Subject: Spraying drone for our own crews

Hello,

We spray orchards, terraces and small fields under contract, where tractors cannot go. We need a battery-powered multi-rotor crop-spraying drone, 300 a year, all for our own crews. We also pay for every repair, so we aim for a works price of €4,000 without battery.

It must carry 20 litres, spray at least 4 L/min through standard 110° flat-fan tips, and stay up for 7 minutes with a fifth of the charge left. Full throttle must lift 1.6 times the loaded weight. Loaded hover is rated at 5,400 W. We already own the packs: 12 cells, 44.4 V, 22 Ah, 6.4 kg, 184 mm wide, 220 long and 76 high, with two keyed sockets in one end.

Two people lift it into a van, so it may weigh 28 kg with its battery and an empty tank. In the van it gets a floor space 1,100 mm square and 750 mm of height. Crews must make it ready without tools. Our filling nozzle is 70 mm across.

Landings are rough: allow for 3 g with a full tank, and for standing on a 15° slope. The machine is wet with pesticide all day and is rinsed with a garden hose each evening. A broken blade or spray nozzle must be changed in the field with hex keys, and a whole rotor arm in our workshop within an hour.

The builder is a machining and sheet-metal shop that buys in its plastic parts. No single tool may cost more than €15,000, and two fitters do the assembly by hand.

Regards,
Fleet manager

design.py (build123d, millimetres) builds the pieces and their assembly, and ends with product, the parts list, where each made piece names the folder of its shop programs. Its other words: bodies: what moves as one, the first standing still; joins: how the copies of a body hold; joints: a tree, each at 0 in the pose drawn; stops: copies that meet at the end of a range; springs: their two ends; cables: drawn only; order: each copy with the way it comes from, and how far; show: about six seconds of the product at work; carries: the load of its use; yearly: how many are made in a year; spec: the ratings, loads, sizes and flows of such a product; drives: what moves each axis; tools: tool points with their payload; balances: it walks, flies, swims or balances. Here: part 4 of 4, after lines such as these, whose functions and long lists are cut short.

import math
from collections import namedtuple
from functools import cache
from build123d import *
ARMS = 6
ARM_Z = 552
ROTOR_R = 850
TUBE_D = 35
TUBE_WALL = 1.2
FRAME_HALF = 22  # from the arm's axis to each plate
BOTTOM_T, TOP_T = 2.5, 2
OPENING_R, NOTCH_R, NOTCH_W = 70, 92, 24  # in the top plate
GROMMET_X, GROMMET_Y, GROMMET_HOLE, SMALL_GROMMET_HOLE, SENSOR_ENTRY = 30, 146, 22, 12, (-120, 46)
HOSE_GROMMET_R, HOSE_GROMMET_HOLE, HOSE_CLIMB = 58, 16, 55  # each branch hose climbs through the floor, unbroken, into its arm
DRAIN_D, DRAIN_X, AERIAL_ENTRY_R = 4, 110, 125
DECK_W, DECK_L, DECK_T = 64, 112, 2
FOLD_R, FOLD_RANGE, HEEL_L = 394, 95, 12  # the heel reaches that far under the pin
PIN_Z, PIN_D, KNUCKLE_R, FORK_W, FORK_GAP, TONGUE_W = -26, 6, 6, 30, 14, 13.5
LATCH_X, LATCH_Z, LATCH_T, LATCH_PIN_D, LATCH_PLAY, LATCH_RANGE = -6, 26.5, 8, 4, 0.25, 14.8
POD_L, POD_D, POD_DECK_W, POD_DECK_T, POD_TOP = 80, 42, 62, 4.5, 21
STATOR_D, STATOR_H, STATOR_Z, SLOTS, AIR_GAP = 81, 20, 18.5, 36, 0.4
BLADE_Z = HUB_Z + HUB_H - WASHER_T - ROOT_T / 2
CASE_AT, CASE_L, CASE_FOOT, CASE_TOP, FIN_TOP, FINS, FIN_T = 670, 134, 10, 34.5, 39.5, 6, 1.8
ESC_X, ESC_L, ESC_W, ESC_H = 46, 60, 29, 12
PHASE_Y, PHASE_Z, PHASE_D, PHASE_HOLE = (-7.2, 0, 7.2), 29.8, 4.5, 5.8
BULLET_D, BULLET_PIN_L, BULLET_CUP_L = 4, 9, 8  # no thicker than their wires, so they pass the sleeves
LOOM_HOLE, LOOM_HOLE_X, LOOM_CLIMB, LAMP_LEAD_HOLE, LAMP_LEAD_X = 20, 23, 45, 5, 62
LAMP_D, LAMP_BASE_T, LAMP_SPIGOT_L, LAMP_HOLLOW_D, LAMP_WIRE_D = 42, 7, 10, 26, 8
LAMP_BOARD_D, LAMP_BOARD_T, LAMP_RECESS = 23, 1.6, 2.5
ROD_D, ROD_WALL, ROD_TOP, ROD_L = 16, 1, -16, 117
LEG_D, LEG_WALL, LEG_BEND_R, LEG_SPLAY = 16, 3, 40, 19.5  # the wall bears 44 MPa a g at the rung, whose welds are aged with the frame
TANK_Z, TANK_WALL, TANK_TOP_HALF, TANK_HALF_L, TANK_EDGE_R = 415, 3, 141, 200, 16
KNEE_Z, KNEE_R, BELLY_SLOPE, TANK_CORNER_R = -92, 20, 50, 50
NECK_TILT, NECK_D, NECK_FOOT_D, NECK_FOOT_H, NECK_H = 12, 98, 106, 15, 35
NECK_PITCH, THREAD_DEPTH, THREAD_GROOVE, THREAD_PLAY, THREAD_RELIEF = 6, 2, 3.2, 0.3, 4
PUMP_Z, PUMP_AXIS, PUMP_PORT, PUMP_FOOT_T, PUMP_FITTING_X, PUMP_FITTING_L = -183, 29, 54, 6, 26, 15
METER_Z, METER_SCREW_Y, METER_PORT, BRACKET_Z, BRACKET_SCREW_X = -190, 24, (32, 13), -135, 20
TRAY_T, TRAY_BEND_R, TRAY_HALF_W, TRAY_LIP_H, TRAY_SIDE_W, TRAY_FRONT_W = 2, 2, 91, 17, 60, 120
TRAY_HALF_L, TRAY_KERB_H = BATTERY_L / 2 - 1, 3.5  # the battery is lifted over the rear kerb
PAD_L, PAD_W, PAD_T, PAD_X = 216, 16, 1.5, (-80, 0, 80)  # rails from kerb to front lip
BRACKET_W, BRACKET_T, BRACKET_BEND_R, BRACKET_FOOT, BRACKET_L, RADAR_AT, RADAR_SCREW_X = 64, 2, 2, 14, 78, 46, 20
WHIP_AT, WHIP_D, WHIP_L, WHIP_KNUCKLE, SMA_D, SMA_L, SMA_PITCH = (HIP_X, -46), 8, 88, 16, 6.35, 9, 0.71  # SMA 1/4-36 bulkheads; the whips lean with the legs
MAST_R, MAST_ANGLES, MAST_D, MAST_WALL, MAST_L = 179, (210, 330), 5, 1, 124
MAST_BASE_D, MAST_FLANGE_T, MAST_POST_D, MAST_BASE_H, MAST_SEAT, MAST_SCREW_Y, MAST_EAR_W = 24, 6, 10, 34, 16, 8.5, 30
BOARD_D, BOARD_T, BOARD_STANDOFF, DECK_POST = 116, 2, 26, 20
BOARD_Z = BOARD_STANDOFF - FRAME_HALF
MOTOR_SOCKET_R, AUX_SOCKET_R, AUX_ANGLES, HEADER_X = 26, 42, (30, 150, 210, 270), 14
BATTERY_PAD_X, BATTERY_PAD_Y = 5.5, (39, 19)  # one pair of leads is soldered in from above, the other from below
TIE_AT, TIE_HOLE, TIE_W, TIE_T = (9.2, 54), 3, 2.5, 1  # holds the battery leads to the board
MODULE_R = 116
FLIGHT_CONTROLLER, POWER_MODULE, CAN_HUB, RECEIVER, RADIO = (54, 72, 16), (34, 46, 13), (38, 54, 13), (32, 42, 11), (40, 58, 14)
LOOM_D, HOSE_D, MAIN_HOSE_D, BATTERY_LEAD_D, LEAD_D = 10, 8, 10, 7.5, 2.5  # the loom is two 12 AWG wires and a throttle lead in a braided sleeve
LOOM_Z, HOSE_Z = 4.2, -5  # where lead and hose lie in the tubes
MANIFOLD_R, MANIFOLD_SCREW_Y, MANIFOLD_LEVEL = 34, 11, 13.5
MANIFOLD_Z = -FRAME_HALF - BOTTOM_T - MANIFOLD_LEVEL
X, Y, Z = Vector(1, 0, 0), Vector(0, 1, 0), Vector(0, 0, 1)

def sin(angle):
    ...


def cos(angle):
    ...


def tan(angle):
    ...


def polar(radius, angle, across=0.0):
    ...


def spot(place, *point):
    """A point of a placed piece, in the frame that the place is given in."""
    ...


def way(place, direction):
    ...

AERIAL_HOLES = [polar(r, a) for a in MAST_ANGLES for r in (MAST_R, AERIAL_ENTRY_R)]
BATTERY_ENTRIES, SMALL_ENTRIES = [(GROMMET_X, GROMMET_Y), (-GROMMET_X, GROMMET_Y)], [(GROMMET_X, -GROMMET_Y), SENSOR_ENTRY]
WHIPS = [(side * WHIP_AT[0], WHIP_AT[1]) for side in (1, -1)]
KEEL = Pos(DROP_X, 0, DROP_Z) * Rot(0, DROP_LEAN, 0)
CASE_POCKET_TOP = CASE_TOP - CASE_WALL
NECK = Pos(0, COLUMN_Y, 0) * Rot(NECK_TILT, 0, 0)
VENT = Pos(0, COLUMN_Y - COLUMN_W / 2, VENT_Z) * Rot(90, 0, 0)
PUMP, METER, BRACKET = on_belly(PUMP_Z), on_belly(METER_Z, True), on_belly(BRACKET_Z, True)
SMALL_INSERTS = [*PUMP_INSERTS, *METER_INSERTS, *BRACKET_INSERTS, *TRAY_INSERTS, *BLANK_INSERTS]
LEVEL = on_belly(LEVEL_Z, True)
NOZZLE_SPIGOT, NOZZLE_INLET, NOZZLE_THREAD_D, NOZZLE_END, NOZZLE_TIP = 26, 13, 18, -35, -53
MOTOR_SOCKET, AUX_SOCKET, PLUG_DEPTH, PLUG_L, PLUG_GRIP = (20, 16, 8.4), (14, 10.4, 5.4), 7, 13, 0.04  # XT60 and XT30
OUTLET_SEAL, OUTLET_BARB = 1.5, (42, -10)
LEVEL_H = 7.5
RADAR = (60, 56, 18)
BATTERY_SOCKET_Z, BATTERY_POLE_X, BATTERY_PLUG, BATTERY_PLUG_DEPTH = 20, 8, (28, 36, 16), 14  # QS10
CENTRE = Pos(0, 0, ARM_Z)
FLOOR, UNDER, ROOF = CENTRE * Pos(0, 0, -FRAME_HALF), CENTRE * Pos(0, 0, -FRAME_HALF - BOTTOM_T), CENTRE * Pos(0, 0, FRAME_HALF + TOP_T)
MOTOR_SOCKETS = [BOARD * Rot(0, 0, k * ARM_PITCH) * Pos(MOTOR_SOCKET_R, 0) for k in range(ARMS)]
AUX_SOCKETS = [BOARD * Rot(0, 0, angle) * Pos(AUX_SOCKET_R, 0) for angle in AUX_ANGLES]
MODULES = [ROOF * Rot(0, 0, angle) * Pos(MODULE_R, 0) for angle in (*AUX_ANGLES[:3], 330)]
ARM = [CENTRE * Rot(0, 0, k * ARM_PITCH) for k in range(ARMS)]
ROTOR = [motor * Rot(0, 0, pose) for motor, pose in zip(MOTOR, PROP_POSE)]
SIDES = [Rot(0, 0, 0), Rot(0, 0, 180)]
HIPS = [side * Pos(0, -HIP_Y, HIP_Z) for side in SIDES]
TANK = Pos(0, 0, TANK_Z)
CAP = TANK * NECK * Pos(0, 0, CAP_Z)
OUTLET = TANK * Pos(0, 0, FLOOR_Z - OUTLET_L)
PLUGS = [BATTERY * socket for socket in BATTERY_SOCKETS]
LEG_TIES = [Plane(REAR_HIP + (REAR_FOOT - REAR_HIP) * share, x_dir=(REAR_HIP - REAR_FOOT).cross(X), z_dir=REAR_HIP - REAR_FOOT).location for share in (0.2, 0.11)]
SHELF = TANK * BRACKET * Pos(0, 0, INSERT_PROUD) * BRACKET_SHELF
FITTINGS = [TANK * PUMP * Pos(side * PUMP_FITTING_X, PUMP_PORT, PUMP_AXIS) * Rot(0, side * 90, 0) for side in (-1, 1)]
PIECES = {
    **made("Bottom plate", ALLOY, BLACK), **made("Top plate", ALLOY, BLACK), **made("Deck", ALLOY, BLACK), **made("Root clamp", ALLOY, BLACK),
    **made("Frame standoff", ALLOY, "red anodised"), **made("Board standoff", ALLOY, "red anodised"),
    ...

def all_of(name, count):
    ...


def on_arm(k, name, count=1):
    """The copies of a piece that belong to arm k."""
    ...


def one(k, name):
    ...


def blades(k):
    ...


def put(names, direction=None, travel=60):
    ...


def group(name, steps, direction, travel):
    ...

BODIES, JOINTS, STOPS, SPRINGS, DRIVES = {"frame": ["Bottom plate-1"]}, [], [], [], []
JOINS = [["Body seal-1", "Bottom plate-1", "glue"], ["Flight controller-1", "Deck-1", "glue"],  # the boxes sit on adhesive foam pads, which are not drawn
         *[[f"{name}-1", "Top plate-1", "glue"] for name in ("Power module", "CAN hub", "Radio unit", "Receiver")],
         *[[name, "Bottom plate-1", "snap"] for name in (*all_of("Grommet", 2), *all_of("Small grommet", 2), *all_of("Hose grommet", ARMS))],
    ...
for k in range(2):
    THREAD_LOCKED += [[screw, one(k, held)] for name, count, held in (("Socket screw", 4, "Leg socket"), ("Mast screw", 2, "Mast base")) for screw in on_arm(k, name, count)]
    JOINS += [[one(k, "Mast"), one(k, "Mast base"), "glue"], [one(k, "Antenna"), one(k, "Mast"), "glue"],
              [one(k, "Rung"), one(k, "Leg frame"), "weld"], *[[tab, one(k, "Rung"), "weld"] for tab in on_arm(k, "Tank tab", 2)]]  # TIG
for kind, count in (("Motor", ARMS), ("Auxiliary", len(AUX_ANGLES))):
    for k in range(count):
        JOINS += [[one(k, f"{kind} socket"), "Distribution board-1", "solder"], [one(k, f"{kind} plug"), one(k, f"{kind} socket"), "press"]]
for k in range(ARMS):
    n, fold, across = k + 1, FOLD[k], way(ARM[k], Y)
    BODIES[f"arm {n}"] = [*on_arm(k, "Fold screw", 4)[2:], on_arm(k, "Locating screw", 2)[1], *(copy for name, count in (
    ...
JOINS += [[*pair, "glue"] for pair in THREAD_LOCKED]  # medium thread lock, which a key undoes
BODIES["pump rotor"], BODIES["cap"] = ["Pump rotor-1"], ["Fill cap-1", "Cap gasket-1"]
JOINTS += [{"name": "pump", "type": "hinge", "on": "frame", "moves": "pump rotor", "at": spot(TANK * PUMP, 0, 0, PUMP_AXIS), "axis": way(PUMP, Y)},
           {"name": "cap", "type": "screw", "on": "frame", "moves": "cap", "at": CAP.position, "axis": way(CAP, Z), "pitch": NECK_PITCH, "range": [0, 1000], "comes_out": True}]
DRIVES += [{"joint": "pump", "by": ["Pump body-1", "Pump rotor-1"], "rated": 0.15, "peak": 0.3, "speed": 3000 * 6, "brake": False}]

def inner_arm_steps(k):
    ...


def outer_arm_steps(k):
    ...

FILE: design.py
def leg_steps(k):
    side = SIDES[k]
    rung = {"put": [one(k, "Rung")], "path": [way(side, Vector(sin(LEG_SPLAY), 0, -cos(LEG_SPLAY)) * 60), way(side, X * 60)]}
    return group(f"leg {k + 1}", [put(one(k, "Leg frame")), rung, put(on_arm(k, "Tank tab", 2), Z, 20)], way(side, X), 100)


def each(name, places, travel=25):
    return [put(one(n, name), way(place, Z), travel) for n, place in enumerate(places)]


FRONT_SLOPE, REAR_SLOPE = way(PUMP, Z), way(METER, Z)
ORDER = [
    put("Bottom plate-1"), put(all_of("Leg socket", 2), -Z, 30), put(all_of("Socket screw", 8), Z, 20), put("Socket sleeve-1", -Y, 30), put("Body seal-1", Z, 20),
    put([*all_of("Grommet", 2), *all_of("Small grommet", 2), *all_of("Hose grommet", ARMS)], Z, 20),
    put([*all_of("Aerial sleeve", len(AERIAL_HOLES)), "Manifold-1", *all_of("Radio aerial", 2)], -Z, 15), put([*all_of("Manifold screw", 2), *all_of("Aerial nut", 2)], Z, 20),
    put([*all_of("Frame standoff", 6), *all_of("Board standoff", 4)], Z, 30), put(all_of("Floor screw", 10), -Z, 40),
    *group("board", [put("Distribution board-1"), put([*all_of("Motor socket", ARMS), *all_of("Auxiliary socket", 4)], Z, 15),
                     {"put": ["Cable tie-1"], "in_place": "tied"}], Z, 40),
    put(all_of("Deck post", 4), Z, 25), *[step for k in range(ARMS) for step in inner_arm_steps(k)],
    put("Top plate-1", Z, 30), put(all_of("Clamp bolt", 24), Z, 70), put(all_of("Clamp nut", 24), -Z, 40), put(all_of("Canopy post", 6), Z, 20),
    *leg_steps(0), *leg_steps(1),
    *[step for k, hip in enumerate(HIPS) for step in (put(on_arm(k, "Leg bolt", 2), way(hip, -Y), 45), put(on_arm(k, "Leg nut", 2), way(hip, Y), 15))],
    put(all_of("Mast base", 2), Z, 20), put(all_of("Mast screw", 4), -Z, 20),
    *group("tank", [
        put(["Tank-1", *all_of("Large insert", 4), *all_of("Small insert", len(SMALL_INSERTS))]),  # they leave the mould together, each insert shut in by its groove and keyed by its hexagon
        put("Filler neck-1", way(NECK, Z), 15), put("Outlet spigot-1", -Z, 15),
        *each("Tank grommet", (VENT, LEVEL)), put("Breather-1", -Y, 20), put("Level sensor-1", REAR_SLOPE, 30),
        put("Strainer-1", -Z), put("Outlet cap-1", -Z, 25), put("Flow meter-1", REAR_SLOPE, 30), put(all_of("Meter screw", 2), REAR_SLOPE, 35),
        *group("pump", [put(["Pump body-1", "Pump rotor-1"]), *each("Pump fitting", FITTINGS)], FRONT_SLOPE, 40),
        put(all_of("Pump washer", 4), FRONT_SLOPE), put(all_of("Pump screw", 4), FRONT_SLOPE),
        *group("radar", [put("Radar bracket-1"), put("Terrain radar-1", way(SHELF, Z), 10), put(all_of("Radar screw", 2), way(SHELF, -Z), 15)], REAR_SLOPE, 30),
        put(all_of("Bracket screw", 2), REAR_SLOPE, 30), put("Battery tray-1", Z, 20), put(all_of("Tray screw", 4), Z, 20), put(all_of("Battery pad", len(PAD_X)), Z, 25),
        {"group": "cap", "steps": [put("Fill cap-1"), put("Cap gasket-1", way(CAP, -Z), 25)]}, {"put": ["@cap"], "path": [way(CAP, Z) * 3 * NECK_PITCH, way(CAP, Z) * 10], "lead": NECK_PITCH, "at": CAP.position}], -Y, 520),
    put(all_of("Tank washer", 4), -Z, 20), put(all_of("Tank screw", 4), -Z, 30),
    *[step for k in range(ARMS) for step in outer_arm_steps(k)],
    *[{"put": [one(k, f"{kind} plug")], "path": [way(place, X) * (PLUG_DEPTH + 1), Z * 40]} for kind, places in (("Motor", MOTOR_SOCKETS), ("Auxiliary", AUX_SOCKETS)) for k, place in enumerate(places)],
    {"put": all_of("Leg tie", len(LEG_TIES)), "in_place": "tied"}, put(all_of("Mast", 2), Z, 30), put(all_of("Antenna", 2), Z, 20),  # the antennas' crimped contacts are threaded through, then pushed into their plugs
    put("Deck-1", Z, 20), put(all_of("Deck screw", 4), Z, 20), put(["Flight controller-1", "Power module-1", "CAN hub-1", "Radio unit-1", "Receiver-1"], Z, 30),
    {"put": ["Canopy-1"], "path": [Z * 67, Y * 400]}, put(all_of("Canopy screw", 6), Z, 35),
    put(all_of("Propeller hub", ARMS), Z, 20), put(all_of("Friction ring", 12), Z, 20), put(all_of("Pivot bush", 12), Z, 20),
    put(all_of("Blade washer", 24)[0::2], Z, 20), put([blade for k in range(ARMS) for blade in blades(k)], Z, 25),
    put(all_of("Blade washer", 24)[1::2], Z, 15), put(all_of("Hub plate", ARMS), Z, 15),
    put([*all_of("Hub lock washer", 24), *all_of("Blade lock washer", 12)], Z, 15), put([*all_of("Hub screw", 24), *all_of("Blade bolt", 12)], Z, 40),
    {"put": ["Battery-1"], "path": [Z * (TRAY_BEND_R + TRAY_KERB_H - PAD_T + 0.3), Y * 300]}, {"put": all_of("Battery strap", 2), "in_place": "tied"}, put(all_of("Battery plug", 2), Y, 25)]


def lay(body, place, corners, radius):
    """Points and directions along straight runs that are joined by bends of that radius."""
    corners = [spot(place, *corner) for corner in corners]
    runs = [b - a for a, b in zip(corners, corners[1:])]
    points = [[body, corners[0], runs[0].normalized()]]
    for corner, before, after in zip(corners[1:], runs, runs[1:]):
        back = radius * tan(before.get_angle(after) / 2)
        for point, run in ((corner - before.normalized() * back, before), (corner + after.normalized() * back, after)):
            if (point - points[-1][1]).dot(run.normalized()) > 1:
                points.append([body, point, run.normalized()])
    if (corners[-1] - points[-1][1]).length < 1:
        points.pop()
    return points + [[body, corners[-1], runs[-1].normalized()]]


def weave(x, z, swing, radius, crests):
    """The corners of a run that weaves from side to side in its tube, as slack for the fold."""
    sides, corners = [0, *(swing * (-1) ** k for k in range(crests)), 0], []
    for a, b in zip(sides, sides[1:]):
        angle = math.degrees(math.acos(1 - abs(b - a) / 2 / radius))
        back, run = radius * tan(angle / 2), 2 * radius * sin(angle)
        corners += [(x + back, a, z), (x + run - back, b, z)]
        x += run
    return corners


def climb(x, z, angle, low, high):
    """The two corners of a slope through x, z that joins two levels."""
    return [(x + (level - z) / tan(angle), 0, level) for level in (low, high)]


def cable(d, finish, *stretches):
    return {"d": d, "finish": finish, "through": [point for stretch in stretches for point in stretch]}


WORLD, RUBBER, RED, HOSE = Pos(0, 0, 0), "black rubber", "red rubber", "#d8d8cf plastic"
LEAD_R, FOLD_SLACK = 8, 20
LOOM_WEAVE, HOSE_WEAVE = (LOOM_Z, 10.3, 3 * LOOM_D, 5), (HOSE_Z, 11, 25, 4)  # two of each store 56 and 54 mm; the fold draws 50 of the lead and 40 of the hose
FOLD_HOSE = (-7, PIN_Z + 3 * HOSE_D)  # across the fold the hose lies beside the lead, so that each bends at three diameters about the pin
CONTROLLER_END, CONTROLLER_Z = FLIGHT_CONTROLLER[0] / 2 - 1.5, BOARD_Z + BOARD_T + DECK_POST + DECK_T + FLIGHT_CONTROLLER[2] / 2
AUX_END, AUX_Z = AUX_SOCKET_R + AUX_SOCKET[0] + PLUG_L, BOARD_Z + BOARD_T + AUX_SOCKET[2] / 2

# Supply rails
#   44.4 V, 122 A in loaded hover and 360 A for seconds at full throttle: Battery, two keyed Battery plugs of 180 A side by side (the hard isolator),
#     two 6 AWG leads to each, Distribution board
#   44.4 V, 20 A each in loaded hover and 60 A at full throttle: Motor socket 1 to 6, twin 12 AWG arm lead with throttle wire, Motor controller,
#     three Phase plugs and 12 AWG wires, Stator
#   44.4 V, each fused 5 A on the board: Auxiliary socket 1 Power module, 2 CAN hub, 3 Radio unit, 4 pump (1.4 A)
#   12 V, 60 mA from each Motor controller: Lamp board
#   12 V, 3 A from the CAN hub: Terrain radar, whose CAN lead plugs into the hub
#   5 V, 3 A from the Power module: Flight controller, and through it Receiver, both Antennas, Flow meter and Level sensor
# The flight controller's six throttle outputs reach the board's header and leave through the motor sockets; the pump's pulse-width wire plugs straight into it.
# Radio unit and Receiver each have a coaxial lead to a Radio aerial under the floor. There are no brakes or encoders.
# The stop is the disarm switch on the pilot's radio, through the Receiver: it zeroes all throttles.
CABLES = []
for k, arm in enumerate(ARM):
    outer, plug_end, plug_z = f"arm {k + 1}", MOTOR_SOCKET_R + MOTOR_SOCKET[0] + PLUG_L, BOARD_Z + BOARD_T + MOTOR_SOCKET[2] / 2
    esc_z, lamp_lead, before, after = CASE_POCKET_TOP - ESC_H / 2, CASE_AT + LAMP_LEAD_X, FOLD_R - FOLD_SLACK, FOLD_R + FOLD_SLACK
    inlet, bend = (spot(Pos(ROTOR_R, 0) * KEEL, 0, 0, z) for z in (ROD_TOP - ROD_L + NOZZLE_INLET + 2, 34))
    CABLES += [
        cable(LOOM_D, RUBBER, lay("frame", arm, [(plug_end, 0, plug_z), (70, 0, plug_z), (92, 0, LOOM_Z), *weave(105, *LOOM_WEAVE), (before, 0, LOOM_Z)], 3 * LOOM_D),
              lay(outer, arm, [(after, 0, LOOM_Z), *weave(after + 4, *LOOM_WEAVE), *climb(CASE_AT + LOOM_HOLE_X, (TUBE_D - TUBE_WALL) / 2, LOOM_CLIMB, LOOM_Z, esc_z),
                               (CASE_AT + ESC_X, 0, esc_z)], 3 * LOOM_D)),
        cable(HOSE_D, HOSE, lay("frame", arm, [(MANIFOLD_R - 8, 0, MANIFOLD_Z), *climb(HOSE_GROMMET_R, -FRAME_HALF - BOTTOM_T / 2, HOSE_CLIMB, MANIFOLD_Z, HOSE_Z), *weave(130, *HOSE_WEAVE),
                                               (before - 45, 0, HOSE_Z), (before - 22, FOLD_HOSE[0], HOSE_Z + 1), (before - 6, *FOLD_HOSE), (before, *FOLD_HOSE)], 3 * HOSE_D),
              lay(outer, arm, [(after, *FOLD_HOSE), (after + 6, *FOLD_HOSE), (after + 22, FOLD_HOSE[0], HOSE_Z + 1), (after + 45, 0, HOSE_Z), *weave(after + 55, *HOSE_WEAVE),
                               (760, 0, HOSE_Z), (795, 0, bend.Z), tuple(bend), tuple(inlet)], 25)),
        cable(LEAD_D, RED, lay(outer, arm, [(lamp_lead, 0, CASE_POCKET_TOP - ESC_H), (lamp_lead, 0, 6), (lamp_lead + 20, 10, 6), (ROTOR_R + 5, 10, 6), (ROTOR_R + 30, 0, 0),
                                            (ROTOR_R + POD_L / 2 + LAMP_BASE_T - LAMP_RECESS, 0, 0)], LEAD_R)),
        *[cable(PHASE_D, RUBBER, lay(outer, arm, [(CASE_AT + ESC_X + ESC_L + BULLET_CUP_L, y, PHASE_Z), (ROTOR_R - 38, y, PHASE_Z), (ROTOR_R - 29, y, POD_TOP + STATOR_Z - 4)], 15)) for y in PHASE_Y]]

LEAD_LIFT = BATTERY_LEAD_D / 2 + 0.05
for plug, (x, y), pad_y, level in zip(PLUGS, BATTERY_ENTRIES, BATTERY_PAD_Y, (ARM_Z + BOARD_Z + BOARD_T + LEAD_LIFT, ARM_Z + BOARD_Z - LEAD_LIFT)):
    for side, finish in ((1, RED), (-1, RUBBER)):
        start, pair = spot(plug, BATTERY_PLUG[0], -side * BATTERY_POLE_X, 0), side * (LEAD_LIFT + 0.5)
        CABLES += [cable(BATTERY_LEAD_D, finish, lay("frame", WORLD, [tuple(start), (start.X, start.Y + 24, start.Z), (start.X, start.Y + 24, 476), (x + pair, y, 506), (x + pair, y, level),
                                                                      (pair, 88, level), (pair, TIE_AT[1] - 6, level), (side * BATTERY_PAD_X, pad_y, level)], 23))]

for angle, unit in zip(AUX_ANGLES, (POWER_MODULE, CAN_HUB, RADIO)):
    level = FRAME_HALF + TOP_T + unit[2] / 2
    CABLES += [cable(3, RED, lay("frame", CENTRE * Rot(0, 0, angle), [(AUX_END, 0, AUX_Z), (AUX_END + 11, 0, AUX_Z), (AUX_END + 11, 0, level), (MODULE_R - unit[0] / 2 + 1.5, 0, level)], 9.5))]


def into(n, unit, across):
    """Up through the top plate's notch to a socket in the inner end of a box."""
    return [tuple(spot(MODULES[n], r - MODULE_R, across, z)) for r, z in ((NOTCH_R - 9, -FRAME_HALF - TOP_T), (NOTCH_R - 9, unit[2] / 2), (MODULE_R - unit[0] / 2 + 1.5, unit[2] / 2))]


def to_controller(side, y):
    return [(side * 42, y, ARM_Z + CONTROLLER_Z), (side * CONTROLLER_END, y, ARM_Z + CONTROLLER_Z)]


for place, unit, side, y in zip(MODULES, (POWER_MODULE, CAN_HUB, RADIO, RECEIVER), (1, -1, -1, 1), (13.5, 13.5, -13.5, -13.5)):
    across = -9 if side * y > 0 else 9
    start, out = (tuple(spot(place, -unit[0] / 2 + dx, across, unit[2] / 2)) for dx in (1.5, -12))
    CABLES += [cable(LEAD_D, RUBBER, lay("frame", WORLD, [start, out, *to_controller(side, y)], LEAD_R))]
CABLES += [cable(LEAD_D, "grey rubber", lay("frame", CENTRE, [(CONTROLLER_END, 0, CONTROLLER_Z), (43, 0, CONTROLLER_Z), (43, 0, 20), (HEADER_X, 0, 20), (HEADER_X, 0, BOARD_Z + BOARD_T)], LEAD_R))]
for angle, side in zip(MAST_ANGLES, (-1, 1)):
    under = -FRAME_HALF - BOTTOM_T - 9
    CABLES += [cable(LEAD_D, RUBBER, lay("frame", CENTRE, [(*polar(MAST_R, angle), MAST_SEAT + MAST_L - FRAME_HALF), (*polar(MAST_R, angle), under), (*polar(AERIAL_ENTRY_R, angle), under),
                                                           (*polar(AERIAL_ENTRY_R, angle), -8), (*polar(62, angle, -side * 9), CONTROLLER_Z), (side * 38, -22.5, CONTROLLER_Z),
                                                           (side * CONTROLLER_END, -22.5, CONTROLLER_Z)], LEAD_R))]
for at, n, unit, across in zip(WHIPS, (3, 2), (RECEIVER, RADIO), (-5, 5)):
    CABLES += [cable(2, "grey rubber", lay("frame", WORLD, [tuple(spot(UNDER, *at, SMA_L)), (*at, ARM_Z), *into(n, unit, across)], LEAD_R))]

# The sensors' leads keep out of the battery's way: round the tank's left rear corner, up that leg, and in at the side of the floor.
for lane, start, leaves, ends in (
        (-1, spot(SHELF, 0, RADAR[1] / 2, BRACKET_T + RADAR[2] / 2), [Vector(0, 14, 0), Vector(-50, 14, 10)], into(1, CAN_HUB, -6)),
        (0, spot(TANK * METER, 0, 8, 24), [REAR_SLOPE * 14, Vector(-60, 40, 20)], [*into(1, CAN_HUB, 5)[:1], (*polar(62, 150, 5), ARM_Z + CONTROLLER_Z - 4), *to_controller(-1, 22.5)]),
        (1, spot(TANK * LEVEL, 0, 0, LEVEL_H), [REAR_SLOPE * 14, Vector(-70, 60, 20)], [*into(1, CAN_HUB, 8)[:1], (*polar(62, 150, 12), ARM_Z + CONTROLLER_Z - 4), *to_controller(-1, 4.5)])):
    shift = lane * (LEAD_D + 0.1)
    on_leg = [tuple(spot(tie, (LEG_D + LEAD_D) / 2 + 0.1, shift, dz)) for tie, dz in zip(LEG_TIES, (-20, 16))]
    entry = (SENSOR_ENTRY[0] - shift, SENSOR_ENTRY[1])
    CABLES += [cable(LEAD_D, RUBBER, lay("frame", WORLD, [tuple(start), *[tuple(start + step) for step in leaves], (-125, 204, 310 + 1.5 * shift), (-172 - shift, 180, 352 + shift), *on_leg,
                                                          (-152 - shift, 129, 492 - shift), (-144 - shift, 96, 502 - shift), (*entry, 508), (*entry, ARM_Z), *ends], LEAD_R))]

SUCTION, DELIVERY = (spot(fitting, 0, 0, 4) for fitting in FITTINGS)
METER_IN, METER_OUT = (spot(TANK * METER, side * (METER_PORT[0] - 8), 0, METER_PORT[1]) for side in (-1, 1))
DRAW_OFF, PUMP_LEAD = spot(OUTLET, 0, OUTLET_BARB[0] - 8, OUTLET_BARB[1]), spot(TANK * PUMP, 20, -22, PUMP_AXIS)
FEED = spot(CENTRE, 0, 2 - MANIFOLD_R, MANIFOLD_Z)
PUMP_RUN = [tuple(PUMP_LEAD), (72, PUMP_LEAD.Y, PUMP_LEAD.Z + 4), (120, -150, 244), (149, -185, 309), (157, -190, 368), (143, -180, 416), (108, -140, 494),
            (70, -GROMMET_Y, 504), (GROMMET_X, -GROMMET_Y - 1, 504), (GROMMET_X, -GROMMET_Y - 1, ARM_Z + 4), (0, -105, ARM_Z + AUX_Z)]
CABLES += [
    cable(MAIN_HOSE_D, HOSE, lay("frame", WORLD, [tuple(DRAW_OFF), (0, 70, DRAW_OFF.Z), (68, 84, 171), (68, METER_IN.Y, METER_IN.Z), tuple(METER_IN)], 30)),
    cable(MAIN_HOSE_D, HOSE, lay("frame", WORLD, [tuple(METER_OUT), (-85, METER_OUT.Y, METER_OUT.Z), (-117, 78, 215), (-119, -84, 217), (-88, SUCTION.Y, SUCTION.Z), tuple(SUCTION)], 32)),
    cable(MAIN_HOSE_D, HOSE, lay("frame", WORLD, [tuple(DELIVERY), (70, DELIVERY.Y, DELIVERY.Z), (104, -203, 296), (113, -220, 366), (106, -214, 412), (82, -150, 462),  # behind the cap, clear of its lift
                                                  (0, -152, FEED.Z), tuple(FEED)], 30)),
    cable(5, RUBBER, lay("frame", WORLD, [*PUMP_RUN, (0, -AUX_END, ARM_Z + AUX_Z)], 18)),
    cable(2, RUBBER, lay("frame", WORLD, [*[(x, y + 3.7, z) for x, y, z in PUMP_RUN[:-1]], (6, -100, ARM_Z + 2), (6, -84, ARM_Z + 2), (6, -80, ARM_Z + CONTROLLER_Z + 4), (42, -62, ARM_Z + CONTROLLER_Z + 4),
                                          (48, -30, ARM_Z + CONTROLLER_Z + 4), *to_controller(1, -4.5)], 14))]


def every(joint, value):
    return {joint.format(k + 1): value for k in range(ARMS)}


SHOW = [{"light": True, "seconds": 0.2},
        {"move": {**every("rotor {}", 2160), "pump": 2160}, "seconds": 3.5, "steady": True},
        {"move": {**every("blade {}a", 80), **every("blade {}b", -80), **every("latch {}", LATCH_RANGE - 1)}, "seconds": 0.8},
        {"move": every("fold {}", FOLD_RANGE - 3), "seconds": 1.3},
        {"move": every("fold {}", 0), "seconds": 1.2},
        {"move": {**every("blade {}a", 0), **every("blade {}b", 0), **every("latch {}", 0)}, "seconds": 0.7}]


def flow(inlet, outlet, bar, bore):
    return {"of": "water", "bar": bar, "in": inlet, "out": outlet, "bore": bore}


FLOWS = [flow(spot(TANK * NECK, 0, 0, NECK_H - 5), DRAW_OFF, 0.03, 6), flow(METER_IN, METER_OUT, 0.03, 6), flow(SUCTION, DELIVERY, 3.5, 6),
         flow(FEED, spot(CENTRE, MANIFOLD_R - 8, 0, MANIFOLD_Z), 3.5, 5)]

product = {
    "name": "Six-rotor 20 L crop spraying drone",
    "yearly": 300,
    "pieces": PIECES,
    "bodies": BODIES,
    "joins": JOINS,
    "joints": JOINTS,
    "stops": STOPS,
    "springs": SPRINGS,
    "drives": DRIVES,
    "tools": [{"on": "Tank-1", "at": [0, 0, TANK_Z + KNEE_Z], "payload_kg": 20}],
    "balances": True,
    "cables": CABLES,
    "order": ORDER,
    "show": SHOW,
    "carries": [{"on": ["Tank-1"], "newtons": 200}],
    "spec": {"grams": 23400, "size": [None, None, 680], "volts": 44.4, "watts": 5400, "flows": FLOWS,
             "loads": [{"on": "Propeller hub-1", "newtons": 150, "way": [0, 0, 1], "at": spot(ROTOR[0], 0, 0, BLADE_Z)}]},  # one rotor's full thrust
}
